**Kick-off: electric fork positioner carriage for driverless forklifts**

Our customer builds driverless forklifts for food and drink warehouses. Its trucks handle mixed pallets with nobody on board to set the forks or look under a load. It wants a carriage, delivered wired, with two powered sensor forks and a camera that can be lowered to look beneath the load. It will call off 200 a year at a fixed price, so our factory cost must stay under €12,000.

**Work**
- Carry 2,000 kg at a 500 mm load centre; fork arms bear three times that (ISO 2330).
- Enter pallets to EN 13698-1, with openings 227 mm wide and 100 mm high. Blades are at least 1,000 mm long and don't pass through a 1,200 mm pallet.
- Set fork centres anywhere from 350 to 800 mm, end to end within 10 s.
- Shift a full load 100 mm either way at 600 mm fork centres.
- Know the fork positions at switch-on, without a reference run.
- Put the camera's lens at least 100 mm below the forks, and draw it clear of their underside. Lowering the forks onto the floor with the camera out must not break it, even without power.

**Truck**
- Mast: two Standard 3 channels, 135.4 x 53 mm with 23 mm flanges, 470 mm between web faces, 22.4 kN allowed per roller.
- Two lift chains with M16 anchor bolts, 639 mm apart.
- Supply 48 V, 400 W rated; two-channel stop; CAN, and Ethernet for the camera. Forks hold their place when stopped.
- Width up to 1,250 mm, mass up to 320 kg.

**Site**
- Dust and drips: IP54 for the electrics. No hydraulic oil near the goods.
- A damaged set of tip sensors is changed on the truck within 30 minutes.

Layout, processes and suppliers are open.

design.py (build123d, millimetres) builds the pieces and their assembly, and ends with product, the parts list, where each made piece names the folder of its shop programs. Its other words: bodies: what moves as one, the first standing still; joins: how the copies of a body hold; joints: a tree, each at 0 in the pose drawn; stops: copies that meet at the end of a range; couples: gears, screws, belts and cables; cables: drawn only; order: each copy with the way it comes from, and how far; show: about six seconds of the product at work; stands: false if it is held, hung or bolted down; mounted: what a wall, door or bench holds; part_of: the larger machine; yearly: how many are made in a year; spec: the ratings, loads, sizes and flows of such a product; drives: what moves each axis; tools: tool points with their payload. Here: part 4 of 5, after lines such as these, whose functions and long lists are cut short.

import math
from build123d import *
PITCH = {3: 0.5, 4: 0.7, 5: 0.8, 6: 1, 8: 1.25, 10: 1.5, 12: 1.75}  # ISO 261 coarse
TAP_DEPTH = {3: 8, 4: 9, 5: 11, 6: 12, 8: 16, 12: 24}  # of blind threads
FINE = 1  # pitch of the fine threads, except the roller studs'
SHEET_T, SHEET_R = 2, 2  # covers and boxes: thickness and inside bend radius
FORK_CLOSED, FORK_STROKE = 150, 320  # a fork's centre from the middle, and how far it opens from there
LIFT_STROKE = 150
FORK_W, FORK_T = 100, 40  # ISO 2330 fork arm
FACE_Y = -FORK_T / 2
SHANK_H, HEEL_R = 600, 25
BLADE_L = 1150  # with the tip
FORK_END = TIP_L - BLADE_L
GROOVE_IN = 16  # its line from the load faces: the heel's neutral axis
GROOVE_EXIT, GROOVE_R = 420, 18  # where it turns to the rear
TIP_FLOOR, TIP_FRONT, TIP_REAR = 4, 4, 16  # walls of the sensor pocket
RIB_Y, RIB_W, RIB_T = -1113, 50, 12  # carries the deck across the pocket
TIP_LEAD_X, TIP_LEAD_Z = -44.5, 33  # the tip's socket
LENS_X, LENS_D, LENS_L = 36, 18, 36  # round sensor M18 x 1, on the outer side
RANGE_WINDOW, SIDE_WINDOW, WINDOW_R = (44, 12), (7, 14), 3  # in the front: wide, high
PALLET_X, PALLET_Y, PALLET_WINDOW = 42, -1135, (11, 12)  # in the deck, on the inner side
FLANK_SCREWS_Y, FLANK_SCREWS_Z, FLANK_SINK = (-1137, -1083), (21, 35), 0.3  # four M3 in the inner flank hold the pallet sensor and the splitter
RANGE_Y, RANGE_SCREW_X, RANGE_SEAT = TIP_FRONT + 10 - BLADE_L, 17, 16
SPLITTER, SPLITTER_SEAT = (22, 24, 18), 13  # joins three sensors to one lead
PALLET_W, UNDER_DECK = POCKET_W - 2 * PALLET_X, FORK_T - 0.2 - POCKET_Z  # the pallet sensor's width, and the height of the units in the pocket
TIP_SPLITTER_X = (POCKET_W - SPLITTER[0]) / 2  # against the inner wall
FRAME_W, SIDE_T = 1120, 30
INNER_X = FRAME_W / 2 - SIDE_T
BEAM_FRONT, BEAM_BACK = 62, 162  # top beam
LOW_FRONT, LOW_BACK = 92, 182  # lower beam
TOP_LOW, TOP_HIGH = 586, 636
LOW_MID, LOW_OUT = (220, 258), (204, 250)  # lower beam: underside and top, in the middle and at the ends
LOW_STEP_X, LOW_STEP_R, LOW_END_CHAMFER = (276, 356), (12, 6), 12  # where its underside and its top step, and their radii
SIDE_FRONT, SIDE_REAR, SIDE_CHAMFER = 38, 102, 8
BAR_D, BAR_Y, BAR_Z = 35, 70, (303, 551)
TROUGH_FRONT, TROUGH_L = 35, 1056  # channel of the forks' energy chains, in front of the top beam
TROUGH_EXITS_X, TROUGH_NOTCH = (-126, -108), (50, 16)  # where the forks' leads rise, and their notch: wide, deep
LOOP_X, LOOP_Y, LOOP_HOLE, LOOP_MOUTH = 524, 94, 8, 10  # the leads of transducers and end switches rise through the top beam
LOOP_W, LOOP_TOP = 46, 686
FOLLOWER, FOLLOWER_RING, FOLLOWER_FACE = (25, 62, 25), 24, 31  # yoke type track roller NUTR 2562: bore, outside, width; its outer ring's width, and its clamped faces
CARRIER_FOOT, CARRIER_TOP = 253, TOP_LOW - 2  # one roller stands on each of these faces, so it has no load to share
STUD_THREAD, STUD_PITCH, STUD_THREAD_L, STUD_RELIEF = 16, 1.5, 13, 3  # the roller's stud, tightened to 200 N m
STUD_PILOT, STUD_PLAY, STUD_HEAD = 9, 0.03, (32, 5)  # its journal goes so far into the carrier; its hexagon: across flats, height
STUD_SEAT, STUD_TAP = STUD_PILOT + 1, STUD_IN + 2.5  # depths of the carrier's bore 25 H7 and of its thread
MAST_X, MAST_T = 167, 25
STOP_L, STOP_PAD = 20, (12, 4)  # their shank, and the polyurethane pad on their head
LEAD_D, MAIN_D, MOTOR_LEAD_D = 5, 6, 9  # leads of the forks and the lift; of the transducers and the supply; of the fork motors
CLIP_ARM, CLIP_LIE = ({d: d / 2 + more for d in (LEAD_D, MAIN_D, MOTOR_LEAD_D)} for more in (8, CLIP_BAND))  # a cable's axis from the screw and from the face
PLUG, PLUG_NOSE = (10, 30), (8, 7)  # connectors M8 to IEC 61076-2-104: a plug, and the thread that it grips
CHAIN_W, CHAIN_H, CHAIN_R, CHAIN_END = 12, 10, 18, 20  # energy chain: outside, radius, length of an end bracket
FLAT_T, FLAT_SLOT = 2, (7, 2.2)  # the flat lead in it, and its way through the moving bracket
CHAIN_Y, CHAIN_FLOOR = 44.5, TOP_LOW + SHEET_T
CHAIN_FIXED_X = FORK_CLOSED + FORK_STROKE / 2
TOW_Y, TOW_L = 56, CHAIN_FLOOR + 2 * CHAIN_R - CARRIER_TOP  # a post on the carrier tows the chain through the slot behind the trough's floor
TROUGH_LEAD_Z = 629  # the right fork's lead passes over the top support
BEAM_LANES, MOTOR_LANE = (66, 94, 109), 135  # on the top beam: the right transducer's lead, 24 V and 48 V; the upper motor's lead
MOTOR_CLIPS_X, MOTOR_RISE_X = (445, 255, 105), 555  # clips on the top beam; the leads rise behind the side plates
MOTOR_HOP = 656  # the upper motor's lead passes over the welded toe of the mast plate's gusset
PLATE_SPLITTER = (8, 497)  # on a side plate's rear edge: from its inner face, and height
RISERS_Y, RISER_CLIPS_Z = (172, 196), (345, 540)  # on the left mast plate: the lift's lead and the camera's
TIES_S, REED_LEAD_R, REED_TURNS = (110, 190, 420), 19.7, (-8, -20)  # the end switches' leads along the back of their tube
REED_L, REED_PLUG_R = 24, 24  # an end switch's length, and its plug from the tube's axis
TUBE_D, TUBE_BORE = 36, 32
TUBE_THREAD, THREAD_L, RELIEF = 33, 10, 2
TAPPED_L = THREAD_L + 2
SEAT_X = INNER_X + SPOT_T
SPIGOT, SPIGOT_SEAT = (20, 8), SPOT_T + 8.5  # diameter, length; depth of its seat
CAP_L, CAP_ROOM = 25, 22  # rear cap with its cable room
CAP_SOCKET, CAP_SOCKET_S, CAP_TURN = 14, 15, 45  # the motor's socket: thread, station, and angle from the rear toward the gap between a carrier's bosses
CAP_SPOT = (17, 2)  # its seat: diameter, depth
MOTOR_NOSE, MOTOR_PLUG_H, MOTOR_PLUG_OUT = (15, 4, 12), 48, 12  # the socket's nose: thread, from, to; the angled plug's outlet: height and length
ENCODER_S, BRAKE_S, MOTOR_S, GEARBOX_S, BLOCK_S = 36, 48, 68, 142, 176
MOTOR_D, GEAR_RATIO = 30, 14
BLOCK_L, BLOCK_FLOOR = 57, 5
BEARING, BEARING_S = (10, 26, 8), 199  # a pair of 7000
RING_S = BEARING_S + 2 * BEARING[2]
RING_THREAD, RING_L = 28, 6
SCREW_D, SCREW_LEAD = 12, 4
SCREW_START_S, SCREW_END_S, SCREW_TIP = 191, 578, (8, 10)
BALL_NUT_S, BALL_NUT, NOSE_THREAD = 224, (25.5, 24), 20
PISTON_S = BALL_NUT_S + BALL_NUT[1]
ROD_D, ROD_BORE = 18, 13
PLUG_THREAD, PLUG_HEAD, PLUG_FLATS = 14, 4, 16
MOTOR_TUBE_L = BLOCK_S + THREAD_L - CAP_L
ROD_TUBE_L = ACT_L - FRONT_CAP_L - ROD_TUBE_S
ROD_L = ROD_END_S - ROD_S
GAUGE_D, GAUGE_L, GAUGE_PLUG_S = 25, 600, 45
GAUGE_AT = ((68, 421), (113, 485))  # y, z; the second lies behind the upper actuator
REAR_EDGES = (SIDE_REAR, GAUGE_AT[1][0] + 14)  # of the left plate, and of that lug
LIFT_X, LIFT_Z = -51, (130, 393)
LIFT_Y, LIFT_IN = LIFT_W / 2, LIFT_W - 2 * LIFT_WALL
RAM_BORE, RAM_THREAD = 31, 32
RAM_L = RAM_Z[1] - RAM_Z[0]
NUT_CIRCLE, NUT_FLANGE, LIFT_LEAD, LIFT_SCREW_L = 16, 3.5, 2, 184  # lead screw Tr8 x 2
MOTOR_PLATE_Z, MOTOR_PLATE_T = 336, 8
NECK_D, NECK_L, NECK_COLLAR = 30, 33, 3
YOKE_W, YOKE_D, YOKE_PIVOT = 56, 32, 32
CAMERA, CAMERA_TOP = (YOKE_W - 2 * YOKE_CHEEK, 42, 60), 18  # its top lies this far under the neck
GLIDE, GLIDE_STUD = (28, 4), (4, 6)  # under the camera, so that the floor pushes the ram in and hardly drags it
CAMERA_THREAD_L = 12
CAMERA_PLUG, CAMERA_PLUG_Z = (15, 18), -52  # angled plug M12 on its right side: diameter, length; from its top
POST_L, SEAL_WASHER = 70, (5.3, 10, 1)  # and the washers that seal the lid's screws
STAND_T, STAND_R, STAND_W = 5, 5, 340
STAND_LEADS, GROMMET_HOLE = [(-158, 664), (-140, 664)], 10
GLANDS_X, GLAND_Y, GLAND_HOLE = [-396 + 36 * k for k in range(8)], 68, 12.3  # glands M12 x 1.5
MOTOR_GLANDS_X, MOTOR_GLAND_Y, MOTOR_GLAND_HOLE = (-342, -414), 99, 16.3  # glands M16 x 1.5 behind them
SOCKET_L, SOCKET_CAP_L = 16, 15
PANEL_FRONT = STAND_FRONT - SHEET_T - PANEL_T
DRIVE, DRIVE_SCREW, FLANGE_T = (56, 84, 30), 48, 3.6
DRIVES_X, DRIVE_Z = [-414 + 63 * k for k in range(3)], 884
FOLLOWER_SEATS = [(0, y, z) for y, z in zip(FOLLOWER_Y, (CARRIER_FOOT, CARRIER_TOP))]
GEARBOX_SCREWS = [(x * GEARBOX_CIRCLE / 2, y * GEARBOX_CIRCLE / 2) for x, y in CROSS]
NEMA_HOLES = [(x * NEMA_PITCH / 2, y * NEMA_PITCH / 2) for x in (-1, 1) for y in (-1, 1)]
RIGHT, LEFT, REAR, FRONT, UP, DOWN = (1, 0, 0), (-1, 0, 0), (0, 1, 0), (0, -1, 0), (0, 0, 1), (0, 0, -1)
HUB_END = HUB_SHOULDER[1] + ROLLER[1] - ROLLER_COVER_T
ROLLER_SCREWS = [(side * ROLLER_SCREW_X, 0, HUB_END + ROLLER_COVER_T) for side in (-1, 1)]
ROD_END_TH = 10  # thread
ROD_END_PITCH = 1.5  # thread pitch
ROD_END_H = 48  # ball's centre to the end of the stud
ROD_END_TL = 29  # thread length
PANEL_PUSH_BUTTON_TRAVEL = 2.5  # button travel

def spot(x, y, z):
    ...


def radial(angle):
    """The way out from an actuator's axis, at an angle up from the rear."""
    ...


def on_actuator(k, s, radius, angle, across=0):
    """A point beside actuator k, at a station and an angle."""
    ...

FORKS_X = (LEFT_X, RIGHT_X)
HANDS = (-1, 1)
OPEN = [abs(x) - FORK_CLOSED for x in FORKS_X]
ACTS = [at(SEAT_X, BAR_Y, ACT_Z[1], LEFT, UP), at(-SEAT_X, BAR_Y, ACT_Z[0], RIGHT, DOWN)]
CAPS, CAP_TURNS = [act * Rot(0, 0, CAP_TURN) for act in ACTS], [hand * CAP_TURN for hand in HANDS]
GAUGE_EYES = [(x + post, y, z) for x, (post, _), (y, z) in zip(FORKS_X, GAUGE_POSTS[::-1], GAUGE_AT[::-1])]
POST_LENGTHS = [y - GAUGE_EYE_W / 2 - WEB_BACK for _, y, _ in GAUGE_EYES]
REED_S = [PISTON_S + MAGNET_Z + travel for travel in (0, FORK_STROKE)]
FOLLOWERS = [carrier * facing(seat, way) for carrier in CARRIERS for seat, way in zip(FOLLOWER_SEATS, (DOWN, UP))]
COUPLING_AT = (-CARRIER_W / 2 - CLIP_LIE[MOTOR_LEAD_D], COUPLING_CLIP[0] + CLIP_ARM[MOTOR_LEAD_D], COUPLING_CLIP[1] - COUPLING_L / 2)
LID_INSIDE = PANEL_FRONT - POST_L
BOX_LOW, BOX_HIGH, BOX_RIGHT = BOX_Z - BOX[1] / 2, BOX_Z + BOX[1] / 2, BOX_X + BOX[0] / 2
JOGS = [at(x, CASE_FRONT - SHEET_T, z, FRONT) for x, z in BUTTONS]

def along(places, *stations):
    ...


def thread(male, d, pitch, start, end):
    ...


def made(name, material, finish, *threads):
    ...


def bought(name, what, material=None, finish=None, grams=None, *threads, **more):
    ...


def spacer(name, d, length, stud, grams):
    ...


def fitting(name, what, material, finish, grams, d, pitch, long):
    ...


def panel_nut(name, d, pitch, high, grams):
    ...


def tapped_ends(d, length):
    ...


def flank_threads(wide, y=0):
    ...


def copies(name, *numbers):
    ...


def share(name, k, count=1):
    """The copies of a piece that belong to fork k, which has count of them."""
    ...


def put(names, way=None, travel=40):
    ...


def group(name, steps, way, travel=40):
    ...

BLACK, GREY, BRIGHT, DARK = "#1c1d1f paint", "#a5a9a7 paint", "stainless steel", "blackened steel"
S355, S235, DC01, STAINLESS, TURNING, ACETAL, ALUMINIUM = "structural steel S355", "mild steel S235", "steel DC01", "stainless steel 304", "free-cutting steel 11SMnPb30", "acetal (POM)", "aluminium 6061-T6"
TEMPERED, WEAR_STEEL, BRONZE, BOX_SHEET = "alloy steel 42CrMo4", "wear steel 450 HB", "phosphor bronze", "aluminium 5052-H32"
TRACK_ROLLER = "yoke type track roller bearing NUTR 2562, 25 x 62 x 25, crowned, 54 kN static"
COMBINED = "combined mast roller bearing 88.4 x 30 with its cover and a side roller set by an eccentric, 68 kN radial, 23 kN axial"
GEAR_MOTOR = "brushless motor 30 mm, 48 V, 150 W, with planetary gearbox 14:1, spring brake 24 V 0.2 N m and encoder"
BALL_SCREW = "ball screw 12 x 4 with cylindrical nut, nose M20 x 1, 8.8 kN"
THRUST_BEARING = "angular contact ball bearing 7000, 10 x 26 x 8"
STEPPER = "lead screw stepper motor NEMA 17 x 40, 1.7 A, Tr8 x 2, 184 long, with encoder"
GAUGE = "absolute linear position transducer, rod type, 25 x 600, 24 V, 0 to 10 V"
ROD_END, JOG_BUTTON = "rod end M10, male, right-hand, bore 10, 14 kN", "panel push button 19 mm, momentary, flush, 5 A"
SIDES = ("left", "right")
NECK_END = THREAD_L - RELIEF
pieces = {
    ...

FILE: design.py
    **made("Mast plate", S355, BLACK), **made("Lower track", WEAR_STEEL, DARK), **made("Upper track", WEAR_STEEL, DARK),
    **made("Chain anchor", S355, BLACK), **made("Guide bar", TEMPERED, "chrome"), **made("Trough cover", DC01, BLACK),
    **made("Fork", TEMPERED, BLACK), **made("Left strip", S235, BLACK), **made("Right strip", S235, BLACK), **made("Heel cover", S235, BLACK),
    **made("Left deck", STAINLESS, BRIGHT), **made("Right deck", STAINLESS, BRIGHT), **made("Left tip", TEMPERED, BLACK), **made("Right tip", TEMPERED, BLACK),
    **made("Carrier", S355, BLACK, *[thread(False, STUD_THREAD, STUD_PITCH, (x, y, z + way * STUD_SEAT), (x, y, z + way * STUD_TAP)) for (x, y, z), way in zip(FOLLOWER_SEATS, (1, -1))]),
    **made("Roller stud", TEMPERED, DARK, thread(True, STUD_THREAD, STUD_PITCH, 0, STUD_THREAD_L)),
    **made("Rear cap", TURNING, BLACK, thread(True, TUBE_THREAD, FINE, SPIGOT[1] + CAP_L + RELIEF, SPIGOT[1] + CAP_L + THREAD_L)),
    **made("Motor tube", STAINLESS, BLACK, *tapped_ends(TUBE_THREAD, MOTOR_TUBE_L)),
    **made("Rod tube", STAINLESS, BLACK, *tapped_ends(TUBE_THREAD, ROD_TUBE_L)),
    **made("Bearing block", TURNING, BLACK, thread(True, TUBE_THREAD, FINE, 0, NECK_END), thread(True, TUBE_THREAD, FINE, BLOCK_L - NECK_END, BLOCK_L), thread(False, RING_THREAD, FINE, RING_S - BLOCK_S, RING_S - BLOCK_S + RING_L)),
    **made("Ring nut", TURNING, DARK, thread(True, RING_THREAD, FINE, 0, RING_L)),
    **made("Drive nut", TEMPERED, DARK),
    **made("Piston", BRONZE, "bronze", thread(False, ROD_D, FINE, THREAD_L, 2 * THREAD_L)),
    **made("Rod", STAINLESS, "chrome", thread(True, ROD_D, FINE, 0, TAPPED_L), thread(False, PLUG_THREAD, FINE, ROD_L - TAPPED_L, ROD_L)),
    **made("Rod plug", TURNING, "zinc steel", thread(True, PLUG_THREAD, FINE, 0, NECK_END)),
    **made("Screw guide", ACETAL, "white plastic"),
    **made("Front cap", TURNING, BLACK, thread(True, TUBE_THREAD, FINE, 0, NECK_END)),
    **made("Eye spacer", TEMPERED, "zinc steel"), **made("Eye cup", TEMPERED, "zinc steel"),
    **made("Lift bracket", S235, BLACK), **made("Guard strip", S355, BLACK), **made("Lift housing", STAINLESS, BLACK), **made("Ram guide", ALUMINIUM, BLACK),
    **made("Ram", STAINLESS, BRIGHT, *tapped_ends(RAM_THREAD, RAM_L)),
    **made("Ram slider", BRONZE, "bronze", thread(True, RAM_THREAD, FINE, 0, NECK_END)),
    **made("Neck", ALUMINIUM, "#2a2b2d anodised aluminium", thread(True, RAM_THREAD, FINE, NECK_L + RELIEF, NECK_L + THREAD_L)),
    **made("Motor plate", ALUMINIUM, "aluminium"), **made("Yoke", ALUMINIUM, BLACK),
    **made("Stand", S235, BLACK), **made("Control box", BOX_SHEET, GREY), **made("Box end", BOX_SHEET, GREY), **made("Socket end", BOX_SHEET, GREY), **made("Lid", BOX_SHEET, GREY), **made("Lid gasket", "foam", "black foam"),
    **made("Mounting panel", "galvanised steel DX51D", "zinc steel"), **made("Signal board", "FR4", "green plastic"),
    **made("Supply stand", S235, BLACK), **made("Supply case", DC01, BLACK), **made("Deep end", DC01, BLACK), **made("Shallow end", DC01, BLACK), **made("Supply cover", DC01, BLACK),

    **{name: {"bought": size} for name, size in {
        "Clip screw": "ISO7380 M4x8", "Tip screw": "ISO10642 M8x25", "Range screw": "ISO4762 M3x20", "Splitter screw": "ISO4762 M3x16",
        "Plate screw": "ISO4762 M3x20", "Stop nut": "ISO4035 M8", "Tow screw": "ISO7380 M4x10", "Chain stud": "STUD M4x12", "Chain nut": "ISO10511 M4", "Guide clip": "DIN6799 5", "Lift clip": "DIN6799 5",
        "Roller screw": "ISO10642 M6x16", "Upper track screw": "ISO10642 M5x25", "Bracket dowel": "ISO2338 6x16", "Yoke pin": "ISO2338 4x12",
        "Fork dowel": "ISO2338 10x30", "Fork screw": "ISO4762 M12x100", "Base screw": "ISO4762 M10x25", "Drive pin": "ISO2338 3x10",
        "Gearbox screw": "ISO4762 M3x10", "Ram screw": "ISO4026 M3x8", "Piston magnet": "MAGNET 6x3", "Slider magnet": "MAGNET 4x3", "Rod nut": "ISO4035 M10",
        "Eye screw": "ISO4762 M10x45", "Transducer screw": "ISO4762 M6x35", "Post screw": "ISO4762 M5x12",
        "Stepper screw": "ISO4762 M3x8", "Yoke screw": "ISO4762 M8x20", "Supply screw": "ISO4762 M8x16",
        "Panel stud": "STUD M4x12", "Stud nut": "ISO10511 M4", "Board post": "STANDOFF M3x12", "Sealing washer": "NYLON M5", "Board screw": "ISO4762 M3x6", "Rail screw": "ISO7380 M4x8"}.items()},
    **{name: {"bought": size, "finish": "zinc steel"} for name, size in {
        "Anchor screw": "ISO4762 M12x100", "Locking screw": "ISO4017 M8x16", "Locking nut": "ISO4035 M8", "Deck screw": "ISO10642 M4x10", "Bracket screw": "ISO4762 M8x25",
        "Cap screw": "ISO4762 M10x60", "Flank screw": "ISO10642 M3x12", "Guard screw": "ISO4762 M6x16", "Lid screw": "ISO7380 M5x10", "Trough screw": "ISO7380 M5x10"}.items()},
    **{name: {"bought": size, "finish": DARK} for name, size in {
        "Strip screw": "ISO10642 M4x12", "Heel screw": "ISO10642 M3x8", "Housing screw": "ISO7380 M4x10", "Camera screw": "ISO4762 M6x20", "Switch screw": "ISO4762 M3x8",
        "Lower track screw": "ISO10642 M5x16", "Stand screw": "ISO4762 M8x16", "Cover screw": "ISO7380 M5x10"}.items()},
    **spacer("Trough post", 5, BEAM_FRONT - TROUGH_FRONT - SHEET_T, 8, 10), **spacer("Tow post", 4, TOW_L, 8, 13), **spacer("Long post", 5, POST_LENGTHS[0], 10, 25), **spacer("Short post", 5, POST_LENGTHS[1], 10, 7),
    **spacer("Box post", 5, POST_L, 10, 30), **spacer("Case post", 5, POST_L, 8, 30),
    **bought("Roller hub", "weld-on hub 45 of a combined mast roller 88.4 x 30", S355, "grey steel", 600, *[thread(False, 6, PITCH[6], (x, y, HUB_END), (x, y, HUB_END - TAP_DEPTH[6])) for x, y, _ in ROLLER_SCREWS]),
    **bought("Mast roller", COMBINED, "bearing steel", "grey steel", 850), **bought("Roller cover", COMBINED, "steel", "grey steel", 100), **bought("Side roller", COMBINED, "bearing steel", "grey steel", 70),
    **bought("Roller race", TRACK_ROLLER, "bearing steel", "bright steel", 130), **bought("Track roller", TRACK_ROLLER, "bearing steel", "bright steel", 320),
    **bought("Bar pin", "slotted spring pin ISO 8752 8 x 60, heavy duty, 42 kN", "spring steel", DARK, 14),
    **bought("Wide clip", "nylon P-clip 9 mm, 10 wide, M4, black", "PA6", "black plastic", 0.8, flexible=True),
    **bought("Cable clip", "nylon P-clip 5 mm, 10 wide, M4, black", "PA6", "black plastic", 0.6, flexible=True),
    **bought("Beam clip", "nylon P-clip 6 mm, 10 wide, M4, black", "PA6", "black plastic", 0.65, flexible=True),
    **bought("Cable tie", "cable tie 2.5 x 160, nylon, 80 N", "PA6", "black plastic", 0.4, flexible=True),
    **bought("Fixed bracket", "fixed end bracket of an energy chain 12 x 10, R 18, with strain relief and lead connector", "PA6", "black plastic", 3),
    **bought("Moving bracket", "moving end bracket of an energy chain 12 x 10, R 18, with tow arm and strain relief", "PA6", "black plastic", 4),
    **bought("Lock pin", "slotted spring pin ISO 8752 2.5 x 16, heavy duty, 4.38 kN", "spring steel", DARK, 0.4, flexible=True),
    **bought("Tip sensor", "photoelectric sensor M18 x 1, 24 V, PNP, with amber lens", "brass", "#c9b27a plastic", 35, thread(True, LENS_D, FINE, -LENS_L, 0)),
    **bought("Range sensor", "time-of-flight range sensor, 24 V, 2 m, PNP", "PC", "#241c2a plastic", 30),
    **bought("Pallet sensor", "miniature photoelectric pallet sensor, 24 V, PNP", "PC", "black plastic", 8, *flank_threads(PALLET_W, FLANK_SCREWS_Y[0] - PALLET_Y)),
    **bought("Tip splitter", "moulded cable splitter, three leads to one, with two brass inserts M3", "TPU", "black plastic", 17, *flank_threads(SPLITTER[0])),
    **bought("Light pipe", "light pipe 3.9 x 4", "PC", "white plastic", 0.1),
    **bought("Splitter", "moulded cable splitter, three leads to one", "TPU", "black plastic", 14),
    **bought("Bar bush", "wrapped composite bush 35 x 39 x 30", "steel with bronze and PTFE lining", "tin-plated steel", 52),
    **bought("Bar wiper", "metal-cased rod wiper 35 x 43 x 5", "TPU", "black rubber", 7),
    **bought("Stop screw", "stop screw M8 x 20 with a polyurethane pad on its head", "steel", DARK, 13, thread(True, 8, PITCH[8], -STOP_L, 0)),
    **bought("Grease nipple", "grease nipple M6, DIN 71412 A, straight", "steel", "zinc steel", 3.1, thread(True, 6, PITCH[6], -5.5, 0)),
    **bought("Lead plug", "keyed connector plug M8, up to 5 poles, IP67, moulded on its lead", "TPU", "black plastic", 5, thread(False, PLUG_NOSE[0], FINE, 0, PLUG_NOSE[1] + 1)),
    **bought("Lead coupling", "keyed connector coupling M8, 5 poles, IP67, moulded on its lead", "TPU", "black plastic", 5, thread(True, PLUG_NOSE[0], FINE, 0, PLUG_NOSE[1])),
    **bought("Tip socket", "keyed connector socket M8, 5 poles, IP67, screw-in", "brass", "nickel", 5, thread(True, PLUG_NOSE[0], FINE, 0, PLUG_NOSE[1]), thread(True, PLUG_NOSE[0], FINE, -13, -3)),
    **bought("Motor socket", "keyed hybrid connector socket M15, 3 poles 14 A and 6 signal poles, IP67", "brass", "nickel", 14, thread(True, CAP_SOCKET, FINE, -5, 0), thread(True, MOTOR_NOSE[0], FINE, *MOTOR_NOSE[1:])),
    **bought("Hybrid plug", "keyed hybrid connector plug M15, angled, screened, IP67", "zinc", "black plastic", 40, thread(False, MOTOR_NOSE[0], FINE, MOTOR_NOSE[1], MOTOR_NOSE[2] + 1)),
    **bought("Encoder", GEAR_MOTOR, "PBT-GF30", "black plastic", 15), **bought("Brake", GEAR_MOTOR, "steel", "zinc steel", 80),
    **bought("Motor stator", GEAR_MOTOR, "steel", DARK, 240), **bought("Motor rotor", GEAR_MOTOR, "steel", "bright steel", 90),
    **bought("Gearbox case", GEAR_MOTOR, "steel", "grey steel", 90, *[thread(False, 3, PITCH[3], (x, y, BLOCK_S), (x, y, BLOCK_S - 6.5)) for x, y in GEARBOX_SCREWS]),
    **bought("Gearbox output", GEAR_MOTOR, "steel", "bright steel", 65),
    **bought("Inner ring", THRUST_BEARING, "bearing steel", "bright steel", 8), **bought("Outer ring", THRUST_BEARING, "bearing steel", "bright steel", 11),
    **bought("Ball screw", BALL_SCREW, "bearing steel", "bright steel", 310, thread(True, BEARING[0], FINE, SCREW_START_S, BEARING_S + 1)),
    **bought("Ball nut", BALL_SCREW, "bearing steel", "grey steel", 80, thread(True, NOSE_THREAD, FINE, PISTON_S, PISTON_S + NECK_END)),
    **bought("Rod end", ROD_END, "steel", "zinc steel", 37.1, thread(True, ROD_END_TH, ROD_END_PITCH, -ROD_END_H, ROD_END_TL - ROD_END_H)), **bought("Rod end ball", ROD_END, "bearing steel", "chrome", 16.9),
    **bought("End switch", "reed switch 24 V with socket M8 and band clip for a tube of 36", "PA6", "black plastic", 10,
             thread(True, PLUG_NOSE[0], FINE, (0, REED_PLUG_R, -REED_L / 2), (0, REED_PLUG_R, -REED_L / 2 - PLUG_NOSE[1]))),
    **bought("Rod bush", "wrapped composite bush 18 x 20 x 15", "steel with bronze and PTFE lining", "tin-plated steel", 6),
    **bought("Rod wiper", "metal-cased rod wiper 18 x 24 x 4", "TPU", "black rubber", 2),
    **bought("Transducer", GAUGE, "aluminium", "aluminium", 520, thread(False, 6, PITCH[6], 0, 15)), **bought("Transducer rod", GAUGE, "stainless steel", "chrome", 115),
    **bought("Tube plug", "ribbed plug for square tube 50 x 50 x 3", "LDPE", "black plastic", 10),
    **bought("Stepper stator", STEPPER, "steel", "black paint", 270, *[thread(False, 3, PITCH[3], (x, y, 0), (x, y, 4.5)) for x, y in NEMA_HOLES]),
    **bought("Lead screw", STEPPER, "stainless steel 304", "bright steel", 125), **bought("Lead nut", STEPPER, "brass", "brass", 14),
    **bought("Camera", "3D time-of-flight camera, 24 V, 5 W, Ethernet", "aluminium", "#202426 paint", 190,
             *[thread(False, 6, PITCH[6], (side * CAMERA[0] / 2, 0, CAMERA_TOP - YOKE_PIVOT), (side * (CAMERA[0] / 2 - CAMERA_THREAD_L), 0, CAMERA_TOP - YOKE_PIVOT)) for side in HANDS],
             thread(False, 12, FINE, (CAMERA[0] / 2, 0, CAMERA_PLUG_Z), (CAMERA[0] / 2 - 10, 0, CAMERA_PLUG_Z)), thread(False, 4, PITCH[4], -CAMERA[2], TAP_DEPTH[4] - CAMERA[2])),
    **fitting("Camera plug", "keyed connector plug M12, angled, screened, moulded on a coiled lead", "TPU", "black plastic", 12, 12, FINE, 8),
    **bought("Lift rod", "ground shaft 5 h6 x 175", "stainless steel 420", "bright steel", 27), **bought("Nut pin", "ground shaft 3 h6 x 165", "stainless steel 420", "bright steel", 9),
    **bought("Motor plug", "keyed right-angle motor plug with a sealing boot, moulded on its lead", "TPU", "black plastic", 6),
    **bought("Ram bush", "wrapped composite bush 35 x 39 x 50", "steel with bronze and PTFE lining", "tin-plated steel", 87),
    **bought("Glide", "PTFE glide 28 x 4 with a steel stud M4 x 6", "PTFE", "grey plastic", 6, thread(True, GLIDE_STUD[0], PITCH[4], 0, GLIDE_STUD[1])),
    **bought("Stop ring", "rubber buffer ring 22 x 27 x 4", "rubber", "black rubber", 1),
    **bought("Camera washer", "large washer ISO 7093 M6", "steel", DARK, 3),
    **bought("Lift switch", "magnetic proximity switch 26 x 14, 24 V", "PA6", "black plastic", 5),
    **bought("Stand grommet", "rubber grommet, hole 10, wall 5", "rubber", "black rubber", 0.6), **bought("Case grommet", "sealing grommet IP67 for a lead of 6, hole 10, wall 2", "rubber", "black rubber", 0.6),
    **bought("Cover gasket", "self-adhesive closed-cell foam sealing strip 7 x 3, laid round the cover", "foam", "black foam", 3),
    **fitting("Motor gland", "brass cable gland M16 x 1.5 with screen contact, cable 5 to 9 mm, IP68", "brass", "nickel", 24, 16, 1.5, 6), **panel_nut("Motor gland nut", 16, 1.5, 3, 3),
    **fitting("Gland", "brass cable gland M12 x 1.5, cable 3 to 6.5 mm, IP68", "brass", "nickel", 15, 12, 1.5, 6), **panel_nut("Gland nut", 12, 1.5, 2.8, 1.5),
    **fitting("Vent", "pressure vent plug M12 x 1.5, IP68", "PA6", "#c8cac8 plastic", 3, 12, 1.5, 6),
    **bought("Socket", "circular connector M12, panel, front mount, 60 V, 4 A", "brass", "nickel", 21, thread(True, 16, 1.5, -15, 0), thread(False, 12, FINE, SOCKET_L - 10, SOCKET_L)),
    **fitting("Socket cap", "sealing cap M12 x 1 for a circular connector", "brass", "nickel", 12, 12, FINE, 8), **panel_nut("Socket nut", 16, 1.5, 3, 3),
    **fitting("Lamp", "LED signal beacon 22 mm, 24 V, 1 W, amber", "PC", "#f0a040 plastic", 30, 22, 1.5, 18), **panel_nut("Lamp nut", 22, 1.5, 4, 7),
    **fitting("Power inlet", "locking panel socket M25 with cap, 2 poles, 60 V, 25 A", "PA6", "black plastic", 35, 25, 1.5, 14),
    **fitting("Stop inlet", "locking panel socket M25 with cap, 6 poles, 60 V, 5 A", "PA6", "black plastic", 32, 25, 1.5, 14), **panel_nut("Inlet nut", 25, 1.5, 4, 9),
    **fitting("Jog button", JOG_BUTTON, STAINLESS, BRIGHT, 21.6, 19, 1, 16), **bought("Button cap", JOG_BUTTON, STAINLESS, BRIGHT, 3.6), **bought("Button nut", JOG_BUTTON, "brass", "nickel", 4.2, thread(False, 19, 1, -2, -5)),
    **bought("Servo drive", "brushless servo drive 48 V, 5 A, 10 A peak, CANopen", "aluminium", "#30343a paint", 210),
    **bought("Stepper drive", "closed-loop stepper drive 48 V, 3 A, CANopen", "aluminium", "#30343a paint", 190),
    **bought("Terminal strip", "terminal strip of 48 miniature terminals 5.2 x 36, 60 V, 20 A", "PA6", "grey plastic", 330),
    **bought("Rail", "mounting rail EN 60715 35 x 7.5, 250 long", "steel", "zinc steel", 85),
    **bought("Converter", "DC/DC converter 48 V to 24 V, 60 W, with rail clip", "PC", "#4a5058 plastic", 190),
    **bought("Terminals", "terminal blocks 5.2 x 48, 10 ways, 20 A, with rail clip", "PA6", "grey plastic", 60),
    **bought("Fuse holder", "fuse holder with fuses 16 A and 2 A and return terminals, with rail clip", "PA6", "white plastic", 90),
    **bought("Contactor", "DC contactor 48 V, 25 A, 2 poles, an auxiliary and a mirror contact, coil 24 V, with rail clip", "PA6", "#7d8388 plastic", 230),
    **bought("Inrush limiter", "inrush current limiter 48 V, 20 A, precharge 10 ohms, with rail clip", "PC", "#4a5058 plastic", 90),
}


def fork_steps(k):
    one = lambda name: f"{name}-{k + 1}"
    tip_block, deck_plate = (f"{SIDES[k].title()} {name}-1" for name in ("tip", "deck"))
    flanks = lambda name, count, travel: [put(share(name, 2 * k + side, count), way, travel) for side, way in enumerate((LEFT, RIGHT))]
    rollers = [step for n, (way, back) in enumerate(((DOWN, UP), (UP, DOWN)), 2 * k + 1)
               for step in group(f"roller {n}", [put(f"Roller stud-{n}"), put([f"Roller race-{n}", f"Track roller-{n}"], back, 55)], way, 30)]
    carrier = [put(one("Carrier")), *flanks("Bar bush", 2, 45), *flanks("Bar wiper", 2, 15), put(share("Grease nipple", k, 2), REAR, 15), *rollers,
               *[step for n, (way, back) in enumerate(((LEFT, RIGHT), (RIGHT, LEFT)), 2 * k + 1) for step in group(f"stop {n}", [put(f"Stop screw-{n}"), put(f"Stop nut-{n}", back, 25)], way, 20)],
               put(share("Fork dowel", k, 2), FRONT, 25), *[put(one(name), UP, 20) for name in ("Tow post", "Moving bracket", "Tow screw")],
               *group(f"{SIDES[k]} coupling", [put(one("Lead coupling")), put(one("Wide clip"), UP, 30)], LEFT, 20), put(one("Clip screw"), LEFT, 20)]
    nose = [put(tip_block), put(one("Tip socket"), REAR, 80), put(one("Range sensor"), [(0, TIP_FRONT, 0), (0, 0, 30)]), put(share("Range screw", k, 2), UP), put([one("Pallet sensor"), one("Tip splitter")], UP),
            put(share("Flank screw", k, 4), (RIGHT, LEFT)[k], 20), put(one("Tip sensor"), FRONT, 45), put(one("Light pipe"), FRONT, 10), put(f"Lead plug-{2 * k + 1}", REAR, 70)]
    return [put(one("Fork")), *group(f"{SIDES[k]} tip", nose, FRONT, 80), put(share("Tip screw", k, 4), DOWN, 40),
            put(one("Left strip"), LEFT, 20), put(one("Right strip"), RIGHT, 20), *flanks("Strip screw", 5, 20), put(one("Heel cover"), LEFT, 20), put(share("Heel screw", k, 4), LEFT, 20),
            put(deck_plate, UP, 20), put(share("Deck screw", k, 3), UP, 20), *group(f"{SIDES[k]} carrier", carrier, REAR, 30), put(share("Fork screw", k, 4), REAR, 150), put(f"Lead plug-{2 * k + 2}", DOWN, 15)]


def actuator_steps(k):
    one = lambda name: f"{name}-{k + 1}"
    out, back = ((LEFT, RIGHT), (RIGHT, LEFT))[k]
    bearings = [put([f"Inner ring-{n}", f"Outer ring-{n}"], back, 35) for n in (2 * k + 2, 2 * k + 1)]
    screw = [put([one("Ball screw"), one("Ball nut")]), put(one("Ring nut"), back), *bearings, put(one("Drive nut"), back, 20), put(one("Lock pin"), REAR, 20), put(one("Screw guide"), out, 20), put(one("Guide clip"), (DOWN, UP)[k], 15)]
    rod = [put(one("Piston")), put(one("Piston magnet"), REAR, 10), put(one("Rod"), out, 20)]
    gland = [put(one("Front cap")), put(one("Rod bush"), out, 25), put(one("Rod wiper"), out, 10)]
    cap = [put(one("Rear cap")), put(one("Motor socket"), radial(CAP_TURNS[k]), 15)]
    leads = [put(share("Lead plug", k + 2, 2), back, 15), {"put": share("Cable tie", k, len(TIES_S)), "in_place": "tied"}]
    return [put([one(name) for name in GEAR_MOTOR_PARTS]), put(one("Drive pin"), UP, 20), put(one("Bearing block"), out, 25), put(share("Gearbox screw", k, 4), out, 65),
            *group(f"{SIDES[k]} screw", screw, out, 60), *group(f"{SIDES[k]} rod", rod, out, 360), put(one("Rod tube"), out, 450),
            *[put(name, out, 420) for name in share("End switch", k, 2)], *group(f"{SIDES[k]} gland", gland, out, 70), put(one("Rod plug"), out, 20),
            *group(f"{SIDES[k]} eye", [put([one("Rod end"), one("Rod end ball")]), put(one("Rod nut"), back, 30)], out, 30), put(one("Motor tube"), back, 165), *group(f"{SIDES[k]} cap", cap, back, 20), *leads]


def behind_frame(k, y):
    """The way of an actuator or transducer out of its seat: off the side plate, to the rear, and out past the left plate."""
    return [((-10, 10)[k], 0, 0), (0, SIDE_REAR + TUBE_D / 2 + 4 - y, 0), (-(1150, 750)[k], 0, 0)]


def out_of_frame(k):
    """The way of a fork out of its place: to where the lower beam steps down, down until the upper roller is free, and forward."""
    return [(HANDS[k] * (LOW_STEP_X[1] + 80) - FORKS_X[k], 0, 0), (0, 0, TOP_LOW - CARRIER_TOP - FOLLOWER[2] - STUD_HEAD[1] - 0.5), (0, -160, 0)]


POSTS_BY_FORK = ("Long post-1", "Short post-1")
GEAR_MOTOR_PARTS = ("Encoder", "Brake", "Motor stator", "Motor rotor", "Gearbox case", "Gearbox output")
frame_steps = [put("Top beam-1"), put("Top support-1", FRONT, 70), put(["Left plate-1", "Right plate-1"], DOWN, 30), put("Lower beam-1", DOWN, 60), put("Centre block-1", FRONT, 30), put("Lower support-1", UP, 30),
               put(copies("Mast plate", 1, 2), REAR, 60), put(copies("Roller hub", 1, 2), LEFT, 20), put(copies("Roller hub", 3, 4), RIGHT, 20)]
mast_steps = [step for n, out in enumerate((LEFT, LEFT, RIGHT, RIGHT), 1) for step in (
    put([f"{name}-{n}" for name in ("Mast roller", "Roller cover", "Side roller")], out, 30), put(share("Roller screw", n - 1, 2), out, 20))]
track_steps = [put(copies("Lower track", 1, 2), FRONT, 20), put(share("Lower track screw", 0, 4), FRONT, 25), put(copies("Upper track", 1, 2), DOWN, 25), put(share("Upper track screw", 0, 4), FRONT, 30)]
slider_steps = [put("Ram slider-1"), put("Slider magnet-1", LEFT, 10), put(copies("Nut pin", 1, 2), DOWN, 20), put("Stop ring-1", UP, 20)]
ram_steps = [put(["Stepper stator-1", "Lead screw-1"]), put("Motor plate-1", DOWN, 210), put(copies("Stepper screw", 1, 2), DOWN, 15), *group("slider", slider_steps, DOWN, 50),
             put("Lead nut-1", DOWN, 175), put("Lift clip-1", FRONT, 20), put("Ram-1", DOWN, 175), put("Ram screw-1", REAR, 15)]
head_steps = [put("Neck-1"), put("Yoke pin-1", DOWN, 15), put("Yoke-1", DOWN, 20), put("Yoke screw-1", DOWN, 60), put("Camera-1", DOWN, 50),
              *[put(f"{name}-{n}", way, 25) for n, way in ((1, LEFT), (2, RIGHT)) for name in ("Camera washer", "Camera screw")],
              put("Glide-1", DOWN, 10), put("Camera plug-1", RIGHT, 15), put("Cable clip-4", REAR, 15), put("Clip screw-10", REAR, 15)]
lift_steps = [put("Lift bracket-1"), put("Lift housing-1", FRONT, 20), *group("lift drive", ram_steps, UP, 420), *group("ram guide", [put("Ram guide-1"), put("Ram bush-1", UP, 55), put("Lift rod-1", UP, 20)], DOWN, 370),
              put(share("Housing screw", 0, 4), LEFT, 15), put("Tube plug-1", UP, 15), *group("head", head_steps, DOWN, 20), put("Ram screw-2", REAR, 15),
              put([*copies("Lift switch", 1, 2), "Splitter-1", "Motor plug-1"], LEFT, 15), put([*copies("Switch screw", 1, 2, 3, 4), "Splitter screw-1"], LEFT, 25),
              put("Guard strip-1", FRONT, 30), put(copies("Guard screw", 1, 2), FRONT, 20), put("Cable clip-3", REAR, 15), put("Clip screw-9", REAR, 15)]
trough_steps = [put("Trough cover-1"), put(copies("Chain stud", 1, 2), DOWN, 15), put(copies("Fixed bracket", 1, 2), [(0, 0, 15), (0, 30, 0)]), put(copies("Chain nut", 1, 2), [(0, 0, 15), (0, 30, 0)])]
panel_steps = [put("Mounting panel-1"), put([*share("Panel stud", 0, 8), *share("Board post", 0, 4)], REAR, 15),
               put([*copies("Servo drive", 1, 2), "Stepper drive-1", "Terminal strip-1"], FRONT, 20), put(share("Stud nut", 0, 8), FRONT, 60), put("Signal board-1", FRONT, 40), put(share("Board screw", 0, 4), FRONT, 15)]
box_steps = [put("Control box-1"), put(["Box end-1", "Socket end-1"], FRONT, 80), *group("panel", panel_steps, FRONT, 90), put([*share("Gland", 0, 8), *copies("Motor gland", 1, 2)], DOWN, 15),
             put(copies("Motor gland nut", 1, 2), [(0, 0, 10), (0, -80, 0)]), put(share("Gland nut", 0, 8), [(0, 0, 10), (0, -50, 0)]),
             put([*share("Socket", 0, 4), "Vent-1"], RIGHT, 25), put([*share("Socket nut", 0, 4), "Gland nut-9"], [(-16, 0, 0), (0, -60, 0)]), put(share("Socket cap", 0, 4), RIGHT, 15), put("Lamp-1", UP, 25), put("Lamp nut-1", [(0, 0, -20), (0, -60, 0)])]
case_steps = [put("Supply case-1"), put(["Deep end-1", "Shallow end-1"], FRONT, 80), put(copies("Case grommet", 1, 2), DOWN, 15), put(["Power inlet-1", "Stop inlet-1"], UP, 20), put(copies("Inlet nut", 1, 2), [(0, 0, -16), (0, -60, 0)])]

order = [
    *frame_steps, *mast_steps, *track_steps,
    put(copies("Chain anchor", 1, 2), REAR, 20), put(share("Anchor screw", 0, 6), FRONT, 120),
    *[step for k in (0, 1) for step in group(f"{SIDES[k]} fork", fork_steps(k), out_of_frame(k))],
    put(copies("Guide bar", 1, 2), RIGHT, FRAME_W + 10), put(copies("Bar pin", 1, 2), FRONT, 70),
    *[step for n, way in enumerate((UP, UP, FRONT), 1) for step in group(f"lock {n}", [put(f"Locking screw-{n}"), put(f"Locking nut-{n}", tuple(-v for v in way), 20)], way, 20)],
    put("Bar cap-1", DOWN, 40), put(copies("Cap screw", 1, 2), DOWN, 70),
    put(copies("Eye spacer", 1, 2), REAR, 60),
    *[step for k in (0, 1) for step in (*group(f"{SIDES[k]} actuator", actuator_steps(k), behind_frame(k, BAR_Y)), put(f"Base screw-{k + 1}", (RIGHT, LEFT)[k], 45), put(f"Eye cup-{k + 1}", REAR, 60), put(f"Eye screw-{k + 1}", REAR, 60))],
    *[step for k in (0, 1) for step in (put(POSTS_BY_FORK[k], REAR, 70), put([f"Transducer-{k + 1}", f"Transducer rod-{k + 1}"], behind_frame(k, GAUGE_EYES[k][1])), put(f"Transducer screw-{k + 1}", (RIGHT, LEFT)[k], 50), put(f"Post screw-{k + 1}", REAR, 60))],
    *[put(f"Hybrid plug-{k + 1}", radial(CAP_TURNS[k]), 15) for k in (0, 1)], put([*copies("Splitter", 2, 3), "Wide clip-3"], REAR, 20), put([*copies("Plate screw", 1, 2), "Clip screw-3"], REAR, 30),
    put(copies("Bracket dowel", 1, 2), FRONT, 20), *group("camera lift", lift_steps, FRONT, 120), put(copies("Bracket screw", 1, 2), FRONT, 40),
    put([*copies("Trough post", 1, 2), *copies("Cable clip", 1, 2)], FRONT, 30), put(copies("Clip screw", 7, 8), FRONT, 30),
    put(share("Cable clip", 1, 4), RIGHT, 20), put(copies("Clip screw", 11, 12, 13, 14), RIGHT, 20),
    put([*copies("Wide clip", 4, 5, 6), *share("Beam clip", 0, 4)], UP, 20), put(copies("Clip screw", 4, 5, 6, 15, 16, 17, 18), UP, 20),
    *group("trough", trough_steps, [(0, -14.5, 0), (0, 0, 60)]), put(share("Trough screw", 0, 4), FRONT, 20),
    put("Stand-1", UP, 30), put(share("Stand screw", 0, 3), UP, 30), put(copies("Stand grommet", 1, 2), FRONT, 20),
    *group("control box", box_steps, FRONT, 60), put(share("Box post", 0, 4), FRONT, 90),
    *group("lid", [put("Lid-1"), put("Lid gasket-1", REAR, 20)], FRONT, 30), put(share("Sealing washer", 0, 4), FRONT, 20), put(share("Lid screw", 0, 4), FRONT, 20),
    put("Supply stand-1", UP, 30), put(copies("Supply screw", 1, 2), UP, 30), *group("supply case", case_steps, FRONT, 90), put(share("Case post", 0, 4), FRONT, 90),
    put("Rail-1", FRONT, 80), put(copies("Rail screw", 1, 2), FRONT, 80), put(["Converter-1", "Terminals-1", "Fuse holder-1", *copies("Contactor", 1, 2), "Inrush limiter-1"], FRONT, 80),
    *group("supply cover", [put("Supply cover-1"), *[put([f"Jog button-{n}", f"Button cap-{n}"], FRONT, 45) for n in (1, 2)], put([*copies("Button nut", 1, 2), "Cover gasket-1"], REAR, 45)], FRONT, 50),
    put(share("Sealing washer", 1, 4), FRONT, 20), put(share("Cover screw", 0, 4), FRONT, 20),
]

FORK_PARTS = {"Fork": 1, "Left strip": 1, "Right strip": 1, "Strip screw": 10, "Heel cover": 1, "Heel screw": 4, "Deck screw": 3, "Tip socket": 1, "Lead plug": 2, "Tip screw": 4, "Tip sensor": 1,
              "Range sensor": 1, "Range screw": 2, "Pallet sensor": 1, "Tip splitter": 1, "Flank screw": 4, "Light pipe": 1, "Carrier": 1, "Bar bush": 4, "Bar wiper": 4, "Stop screw": 2, "Stop nut": 2,
              "Grease nipple": 2, "Roller stud": 2, "Roller race": 2, "Fork dowel": 2, "Fork screw": 4, "Tow post": 1, "Moving bracket": 1, "Tow screw": 1, "Lead coupling": 1, "Wide clip": 1, "Clip screw": 1, "Ball nut": 1, "Piston": 1,
              "Piston magnet": 1, "Rod": 1, "Rod plug": 1, "Rod nut": 1, "Rod end": 1, "Rod end ball": 1, "Eye spacer": 1, "Eye cup": 1, "Eye screw": 1, "Transducer rod": 1, "Post screw": 1}
SCREW_PARTS = {"Ball screw": 1, "Screw guide": 1, "Guide clip": 1, "Inner ring": 2, "Drive nut": 1, "Lock pin": 1, "Drive pin": 1, "Gearbox output": 1}
bodies = {"frame": ["Top beam-1"],
          "camera lift": ["Lead nut-1"],
          "camera": ["Ram slider-1", *copies("Nut pin", 1, 2), "Slider magnet-1", "Stop ring-1", "Ram-1", *copies("Ram screw", 1, 2), "Neck-1", "Yoke pin-1", "Yoke-1", "Yoke screw-1", "Cable clip-4", "Clip screw-10",
                     "Camera-1", "Glide-1", "Camera plug-1", *copies("Camera washer", 1, 2), *copies("Camera screw", 1, 2)],
          "lift screw": ["Lead screw-1", "Lift clip-1"]}
# The frame is MAG welded in a fixture, with mandrels in the bars' seats and the rollers off their hubs; the lift's housing is TIG welded with 309L wire, the boxes' ends TIG welded all round and dressed.
# Side and mast plates are bevelled and welded through, with fillets of 6 to 10, but of 4 where the mast's flange passes behind the lower beam and none on the side plates' inner faces; a hub has a fillet of 5 on either side of its plate; bevels and beads are not drawn
joins = [
    *[[plate, beam, "weld"] for plate in ("Left plate-1", "Right plate-1", "Mast plate-1", "Mast plate-2") for beam in ("Top beam-1", "Lower beam-1")],
    ["Top support-1", "Top beam-1", "weld"], ["Centre block-1", "Lower beam-1", "weld"], ["Lower support-1", "Centre block-1", "weld"], ["Lift housing-1", "Lift bracket-1", "weld"],
    *[[name, f"Mast plate-{k + 1}", "weld"] for k in (0, 1) for name in share("Roller hub", k, 2)],
    *[[end, box, "weld"] for box, ends in (("Control box-1", ("Box end-1", "Socket end-1")), ("Supply case-1", ("Deep end-1", "Shallow end-1"))) for end in ends],
    *[[name, seat, "press"] for piece, seat in (("Bar pin", "Right plate-1"), ("Chain stud", "Trough cover-1"), ("Bracket dowel", "Centre block-1"), ("Nut pin", "Ram slider-1")) for name in copies(piece, 1, 2)],
    ["Ram bush-1", "Ram guide-1", "press"], ["Lift rod-1", "Ram guide-1", "press"], ["Yoke pin-1", "Neck-1", "press"], ["Tube plug-1", "Lift housing-1", "press"], ["Motor plug-1", "Lift housing-1", "press"],
    ["Slider magnet-1", "Ram slider-1", "glue"], ["Stop ring-1", "Ram slider-1", "glue"], ["Lid gasket-1", "Lid-1", "glue"], ["Cover gasket-1", "Supply cover-1", "glue"],
    *[[name, "Ram-1", "glue"] for name in copies("Ram screw", 1, 2)],  # with thread locker
    *[[name, "Mounting panel-1", "press"] for name in (*share("Panel stud", 0, 8), *share("Board post", 0, 4))],
    *[[name, "Rail-1", "clamp"] for name in ("Converter-1", "Terminals-1", "Fuse holder-1", "Contactor-1", "Contactor-2", "Inrush limiter-1")],
]
joints, couples, drives = [], [], []
for k, side in enumerate(SIDES):
    one = lambda name: f"{name}-{k + 1}"
    fork, screw, rotor, outward = f"{side} fork", f"{side} screw", f"{side} rotor", (LEFT, RIGHT)[k]
    bodies[fork] = [name for piece, count in FORK_PARTS.items() for name in share(piece, k, count)] + [f"{side.title()} deck-1", f"{side.title()} tip-1", POSTS_BY_FORK[k]]
    bodies[screw] = [name for piece, count in SCREW_PARTS.items() for name in share(piece, k, count)]
    bodies[rotor] = [one("Motor rotor")]
    bodies[f"{side} button"] = [one("Button cap")]
    joins += [[name, one(seat), "press"] for piece, count, seat in (("Bar bush", 4, "Carrier"), ("Bar wiper", 4, "Carrier"), ("Fork dowel", 2, "Carrier"), ("Rod bush", 1, "Front cap"), ("Rod wiper", 1, "Front cap"),
                                                                     ("Screw guide", 1, "Ball screw"), ("Lock pin", 1, "Drive nut")) for name in share(piece, k, count)]
    joins += [[one("Wide clip"), one("Lead coupling"), "clamp"]] + [[name, one("Rod tube"), "clamp"] for name in share("End switch", k, 2)]
    joins += [[name, one(tube), "tie"] for name, tube in zip(share("Cable tie", k, len(TIES_S)), ("Motor tube", "Bearing block", "Rod tube"))]
    # Retaining compound, and a thread locker that also seals and can be undone with tools
    joins += [[one(name), one(seat), "glue"] for name, seat in (
        ("Piston magnet", "Piston"), ("Drive pin", "Gearbox output"), ("Rod", "Piston"), ("Ball nut", "Piston"), ("Rod plug", "Rod"), ("Ring nut", "Bearing block"),
        ("Rear cap", "Motor tube"), ("Motor tube", "Bearing block"), ("Rod tube", "Bearing block"), ("Front cap", "Rod tube"))]
    joins += [[one(name), f"{side.title()} tip-1", "glue"] for name in ("Tip sensor", "Light pipe")]
    # A deck lies on an elastic adhesive, which lets the blade stretch under it; only the tip is screwed to it
    joins += [[f"{side.title()} deck-1", one("Fork"), "glue"]]
    joints += [{"name": fork, "type": "slide", "on": "frame", "moves": fork, "at": spot(FORKS_X[k], BAR_Y, BAR_Z[1]), "axis": outward, "range": [-OPEN[k], FORK_STROKE - OPEN[k]]},
               {"name": screw, "type": "hinge", "on": "frame", "moves": screw, "at": tuple(along([ACTS[k]], RING_S - BEARING[2])[0].position), "axis": outward},
               {"name": rotor, "type": "hinge", "on": "frame", "moves": rotor, "at": tuple(along([ACTS[k]], (MOTOR_S + GEARBOX_S) / 2)[0].position), "axis": outward},
               {"name": f"{side} button", "type": "slide", "on": "frame", "moves": f"{side} button", "at": tuple(JOGS[k].position), "axis": REAR, "range": [0, PANEL_PUSH_BUTTON_TRAVEL]}]
    couples += [{"follows": screw, "drive": fork, "ratio": -360 / SCREW_LEAD, "between": [one("Ball screw"), one("Ball nut")], "unit": True},
                {"follows": rotor, "drive": screw, "ratio": GEAR_RATIO, "between": [one("Motor rotor"), one("Gearbox output")], "unit": True}]
    for n, place in enumerate(FOLLOWERS[2 * k:2 * k + 2], 2 * k + 1):
        bodies[f"track roller {n}"] = [f"Track roller-{n}"]
        joints += [{"name": f"track roller {n}", "type": "hinge", "on": fork, "moves": f"track roller {n}", "at": tuple(along([place], FOLLOWER[2] / 2)[0].position), "axis": UP}]
    # 0.135 N m at 8400 rpm, through 14:1 at 0.85 and a lead of 4 at 0.9, gives 2.2 kN at 40 mm/s; the brake holds 4.4 kN
    # With 1000 kg on a fork each of its two rollers takes 17 kN, under a third of its static rating, and its bushes only the weight, 10.5 kN: it shifts with 1.4 kN at a friction of 0.10, and 2.9 kN at 0.24
    drives += [{"joint": fork, "by": [one("Motor stator"), one("Motor rotor")], "rated": 2200, "peak": 4000, "speed": 40, "brake": True}]
joints += [{"name": "camera lift", "type": "slide", "on": "frame", "moves": "camera lift", "at": spot(LIFT_X, LIFT_Y, LIFT_Z[0]), "axis": UP, "range": [0, LIFT_STROKE]},
           {"name": "camera float", "type": "slide", "on": "camera lift", "moves": "camera", "at": spot(LIFT_X, LIFT_Y, LIFT_Z[0]), "axis": UP, "range": [0, LIFT_STROKE], "holds_by": "load"},
           {"name": "lift screw", "type": "hinge", "on": "frame", "moves": "lift screw", "at": spot(LIFT_X, LIFT_Y, MOTOR_PLATE_Z + MOTOR_PLATE_T + 20), "axis": UP}]
# The ram hangs on the nut by its weight alone: with or without power, 12 N under the camera push it in until it stands above the forks' underside
# At a friction of 0.1 its bush would lock if the floor dragged with 0.85 of its push; the glide drags with 0.25 at most
stops = [{"joint": "camera float", "at": 0, "between": ["Ram slider-1", "Lead nut-1"]}]
couples += [{"follows": "lift screw", "drive": "camera lift", "ratio": -360 / LIFT_LEAD, "between": ["Lead screw-1", "Lead nut-1"], "unit": True}]
# 0.25 N m at 900 rpm on a lead of 2 at 0.33 gives 250 N at 30 mm/s; the screw locks itself. The lift switches read the ram, not the nut
drives += [{"joint": "camera lift", "by": ["Stepper stator-1", "Lead screw-1"], "rated": 250, "peak": 380, "speed": 30}]


def lead(d, corners, finish="black rubber", body="frame", bend=3.2):
    """A cable along straight lines, bent at each corner to so many diameters, or to the radius that follows the corner; a name among the corners changes the body."""
    points, through = [], []
    for corner in corners:
        if isinstance(corner, str):
            body = corner
        else:
            points.append((body, Vector(spot(*corner[:3])), corner[3] if len(corner) > 3 else bend * d))
    ways = [(b[1] - a[1]).normalized() for a, b in zip(points, points[1:])]
    for (body, point, radius), before, after in zip(points, [ways[0], *ways], [*ways, ways[-1]]):
        turn = math.radians(before.get_angle(after))
        back = radius * math.tan(turn / 2)
        marks = [(point, after)]
        if turn > 0.01:
            marks = [(point - before * back, before), (point + (after - before).normalized() * radius * (1 / math.cos(turn / 2) - 1), (before + after).normalized()), (point + after * back, after)]
        through += [[body, [round(v, 2) for v in place], [round(v, 4) for v in way]] for place, way in marks]
    return {"d": d, "finish": finish, "through": through}


def up_gland(n):
    x = GLANDS_X[n]
    return [(x, GLAND_Y, BOX_LOW), (x, GLAND_Y, STRIP_LOW)] if n < 7 else [(x, GLAND_Y, BOX_LOW + 20), (x - 22, GLAND_Y, STRIP_LOW - 12), (x - 22, GLAND_Y, STRIP_LOW)]


def along_beam(lane, gland):
    """From the middle of the top beam to a gland; the three leads rise one over another."""
    z = LIE + lane * (MAIN_D + 1)
    return [(60, BEAM_LANES[lane], LIE), (-50, GLAND_Y, z), (GLANDS_X[gland], GLAND_Y, z), *up_gland(gland)]


def motor_lead(k):
    """From the actuator's plug behind the side plate, along the top beam, through its own gland and over the terminal strip into its drive."""
    side, gland, drive, foot = -HANDS[k], MOTOR_GLANDS_X[k], DRIVES_X[1 - k], TOP_HIGH + STAND_T + MOTOR_LEAD_D / 2
    start = on_actuator(k, CAP_SOCKET_S - MOTOR_PLUG_OUT, TUBE_D / 2 - CAP_SPOT[1] + MOTOR_PLUG_H, CAP_TURNS[k])
    x, behind, lie, lane = side * MOTOR_RISE_X, BEAM_BACK + MOTOR_LEAD_D, TOP_HIGH + CLIP_LIE[MOTOR_LEAD_D], MOTOR_GLAND_Y + 5
    if k == 0:
        hop = [(MAST_X + MAST_T / 2 + off, MOTOR_LANE, z) for off, z in ((56, lie), (20, MOTOR_HOP), (-20, MOTOR_HOP), (-56, lie))]
        way = [(x, *start[1:]), (x, behind, start[2] + 24), (x, behind + 2, TOP_LOW - 8), (x - 50, behind, lie + 2), (x - 85, MOTOR_LANE, lie), *hop, (-10, MOTOR_LANE, lie), (-85, lane, foot + 1), (gland + 90, lane, foot)]
    else:
        y = SIDE_REAR + CLIP_LIE[MOTOR_LEAD_D]
        way = [(x, y, start[2]), (x, y, TOP_LOW - 80), (x + 12, behind + 2, TOP_LOW - 14), (x + 40, behind, foot + 2), (x + 82, lane, foot + 1)]
    inside = [(gland, MOTOR_GLAND_Y, BOX_LOW + 20), (gland, LID_INSIDE + 12, STRIP_LOW - 15), (drive, LID_INSIDE + 12, DRIVE_Z), (drive, PANEL_FRONT - DRIVE[2], DRIVE_Z)]
    return lead(MOTOR_LEAD_D, [start, *way, (gland, lane if k == 0 else MOTOR_GLAND_Y + 2, foot), (gland, MOTOR_GLAND_Y, BOX_LOW - 28), *inside], bend=3)


def sensor_leads(k):
    """Transducer and end switches are plugged to a splitter behind the side plate, whose lead loops over the top beam."""
    side, (y, z), edge, level = -HANDS[k], GAUGE_AT[1 - k], REAR_EDGES[1 - k], PLATE_SPLITTER[1]
    x, end, end_y, splitter = side * LOOP_X, side * (LOOP_X - LOOP_W), (BEAM_LANES[0], GLAND_Y)[k], side * (INNER_X + PLATE_SPLITTER[0])
    wall, plug = splitter - side * SPLITTER[0] / 2, side * (SEAT_X - GAUGE_PLUG_S + 8)
    rise = [(splitter, edge + 9, level + SPLITTER[1] / 2), (splitter, edge + 9, level + 28), (x - side * 2, LOOP_Y + (18, 14)[k], TOP_LOW - (24, 36)[k]), (x, LOOP_Y, TOP_LOW - (9, 12)[k])]
    lay = along_beam(0, 1) if k == 0 else [(GLANDS_X[0], GLAND_Y, LIE), *up_gland(0)]
    gauge = [(plug, y + 17, z), (plug + 12, y + 17, z), (wall - 10, edge + 5, level), (wall, edge + 5, level)] if k == 0 else [(plug, y, z + 17), (plug - 16, y, z + 17), (wall + 15, edge + 5, level), (wall, edge + 5, level)]

    def switch(n):
        start, turn, rear = REED_S[n] - REED_L / 2 - PLUG[1], REED_TURNS[n], edge + 9 + 5 * n
        tube = [on_actuator(k, start, REED_PLUG_R, 0), on_actuator(k, start - 6, REED_PLUG_R, 0), on_actuator(k, start - 24, REED_LEAD_R, turn), on_actuator(k, 90, REED_LEAD_R, turn)]
        under = [on_actuator(k, 60, 34 + 2 * n, -42 - 6 * n), (wall - 16, rear, level - 34 - 4 * n)] if k == 0 else [on_actuator(k, 45 - 5 * n, 48, turn), (wall + 26 - 5 * n, rear + 8, level - 60)]
        return lead(3, [*tube, *under, (wall + side * 4, rear, level - 26 - 2 * n), (wall + side * 4, rear, level - SPLITTER[1] / 2)])

    return [lead(MAIN_D, [*rise, (x, LOOP_Y, LOOP_TOP, LOOP_W / 2 - 1), (end, end_y, LOOP_TOP, LOOP_W / 2 - 1), (end, end_y, LIE), *lay]), lead(4, gauge, bend=3), switch(0), switch(1)]


def fork_leads(k):
    """From the sensors to the tip's socket; along the fork to the carrier; flat through the energy chain; and round again to a gland."""
    body, x, hand = f"{SIDES[k]} fork", FORKS_X[k], HANDS[k]
    groove, z, line, plug = x + TIP_LEAD_X, FORK_T - GROOVE_IN, FACE_Y + GROOVE_IN, FACE_Y + FORK_END + 3 + PLUG[1]
    flank, lane, contacts = x + COUPLING_AT[0], COUPLING_AT[1], COUPLING_AT[2] - PLUG_NOSE[1]
    fork = [(groove, plug, TIP_LEAD_Z), (groove, plug + 6, TIP_LEAD_Z), (groove, plug + 24, z), (groove, line, z, HEEL_R + GROOVE_IN), (groove, line, GROOVE_EXIT, GROOVE_R), (flank, lane, GROOVE_EXIT), (flank, lane, contacts)]
    low, high, fixed = CHAIN_FLOOR + CHAIN_H / 2, CHAIN_FLOOR + CHAIN_H / 2 + 2 * CHAIN_R, hand * CHAIN_FIXED_X
    entry = [(x + CHAIN_END - 3, CHAIN_Y, high - 15), (x + CHAIN_END - 3, CHAIN_Y, high)] if k == 0 else [(flank + 12, CHAIN_Y, high)]
    tow = [(flank, lane, contacts), (flank, lane, TOP_LOW - 24), (flank, TOW_Y, TOP_LOW - 8), (flank, TOW_Y, TOP_LOW + 12), *entry]
    turn = (x + fixed + hand * (CHAIN_END + CHAIN_STRAIGHT)) / 2 + hand * CHAIN_R
    chain = [(x + hand * CHAIN_END / 2, CHAIN_Y, high), "frame", (turn, CHAIN_Y, high, CHAIN_R - 0.1), (turn, CHAIN_Y, low, CHAIN_R - 0.1), (fixed + hand * CHAIN_END / 2, CHAIN_Y, low)]
    floor, wall, out, gland = CHAIN_FLOOR + LEAD_D / 2 + 1, BEAM_FRONT - CLIP_LIE[LEAD_D], TROUGH_EXITS_X[k], 6 + k
    trough = [(out, CHAIN_Y, floor)] if k == 0 else [(125, CHAIN_Y, floor), (70, wall, TROUGH_LEAD_Z), (out + 28, wall, TROUGH_LEAD_Z), (out, wall - 3, TROUGH_LEAD_Z)]
    rise = [(out, wall - 6, TOP_HIGH + 14 + 12 * k), (GLANDS_X[gland], GLAND_Y - 2, TOP_HIGH + 28 + 4 * k), *up_gland(gland)]
    inner, rear, nose = x - hand * TIP_SPLITTER_X, FACE_Y + FLANK_SCREWS_Y[1], FACE_Y + FLANK_SCREWS_Y[1] - SPLITTER[1] / 2
    face, range_y = inner + hand * SPLITTER[0] / 2, FACE_Y + RANGE_Y + 4
    sensors = [[(x + hand * LENS_X, FACE_Y + LENS_L - BLADE_L), (x + hand * LENS_X, nose + 4), (face, nose + 4)],
               [(x - hand * PALLET_X, FACE_Y + PALLET_Y + PALLET_WINDOW[1] / 2), (x - hand * PALLET_X, nose)],
               [(x - hand * (RANGE_WINDOW[0] / 2 - 1), range_y), (x - hand * (RIB_W / 2 + 6), range_y), (x - hand * (RIB_W / 2 + 6), nose)]]
    splice, outlet = (inner, rear + 5), (groove, rear + (5, SPLITTER[1] / 2)[k])
    in_tip = lambda d, way: lead(d, [(*corner, TIP_LEAD_Z) for corner in way], body=body, bend=3)
    return [lead(LEAD_D, fork, body=body), lead(FLAT_T, tow + chain, body=body), lead(CHAIN_H, chain, "black plastic", body), lead(LEAD_D, [(fixed - hand * CHAIN_END / 2, CHAIN_Y, floor), *trough, *rise]),
            in_tip(LEAD_D, [splice, outlet, (groove, FACE_Y + FORK_END - 10)]), *[in_tip(3, [*way, splice]) for way in sensors]]


def riser(n, x, lane, gland):
    """Under the lower beam, up the left mast plate and through the stand to a gland."""
    face, y, (hole, z) = CLIP_LIE[LEAD_D] - MAST_X, RISERS_Y[n], STAND_LEADS[n]
    return [(x, LOW_BACK + 10 + 8 * n, UNDER_BEAM), (face + 16, LOW_BACK + 10 + 12 * n, LOW_MID[1] + 4), (face, y, RISER_CLIPS_Z[0] - 20), (face, y, RISER_CLIPS_Z[1] + 20), (hole, y, z - 30), (hole, y, z), (hole, lane, z),
            (GLANDS_X[gland] + 36, lane, z), (GLANDS_X[gland], GLAND_Y, z)]
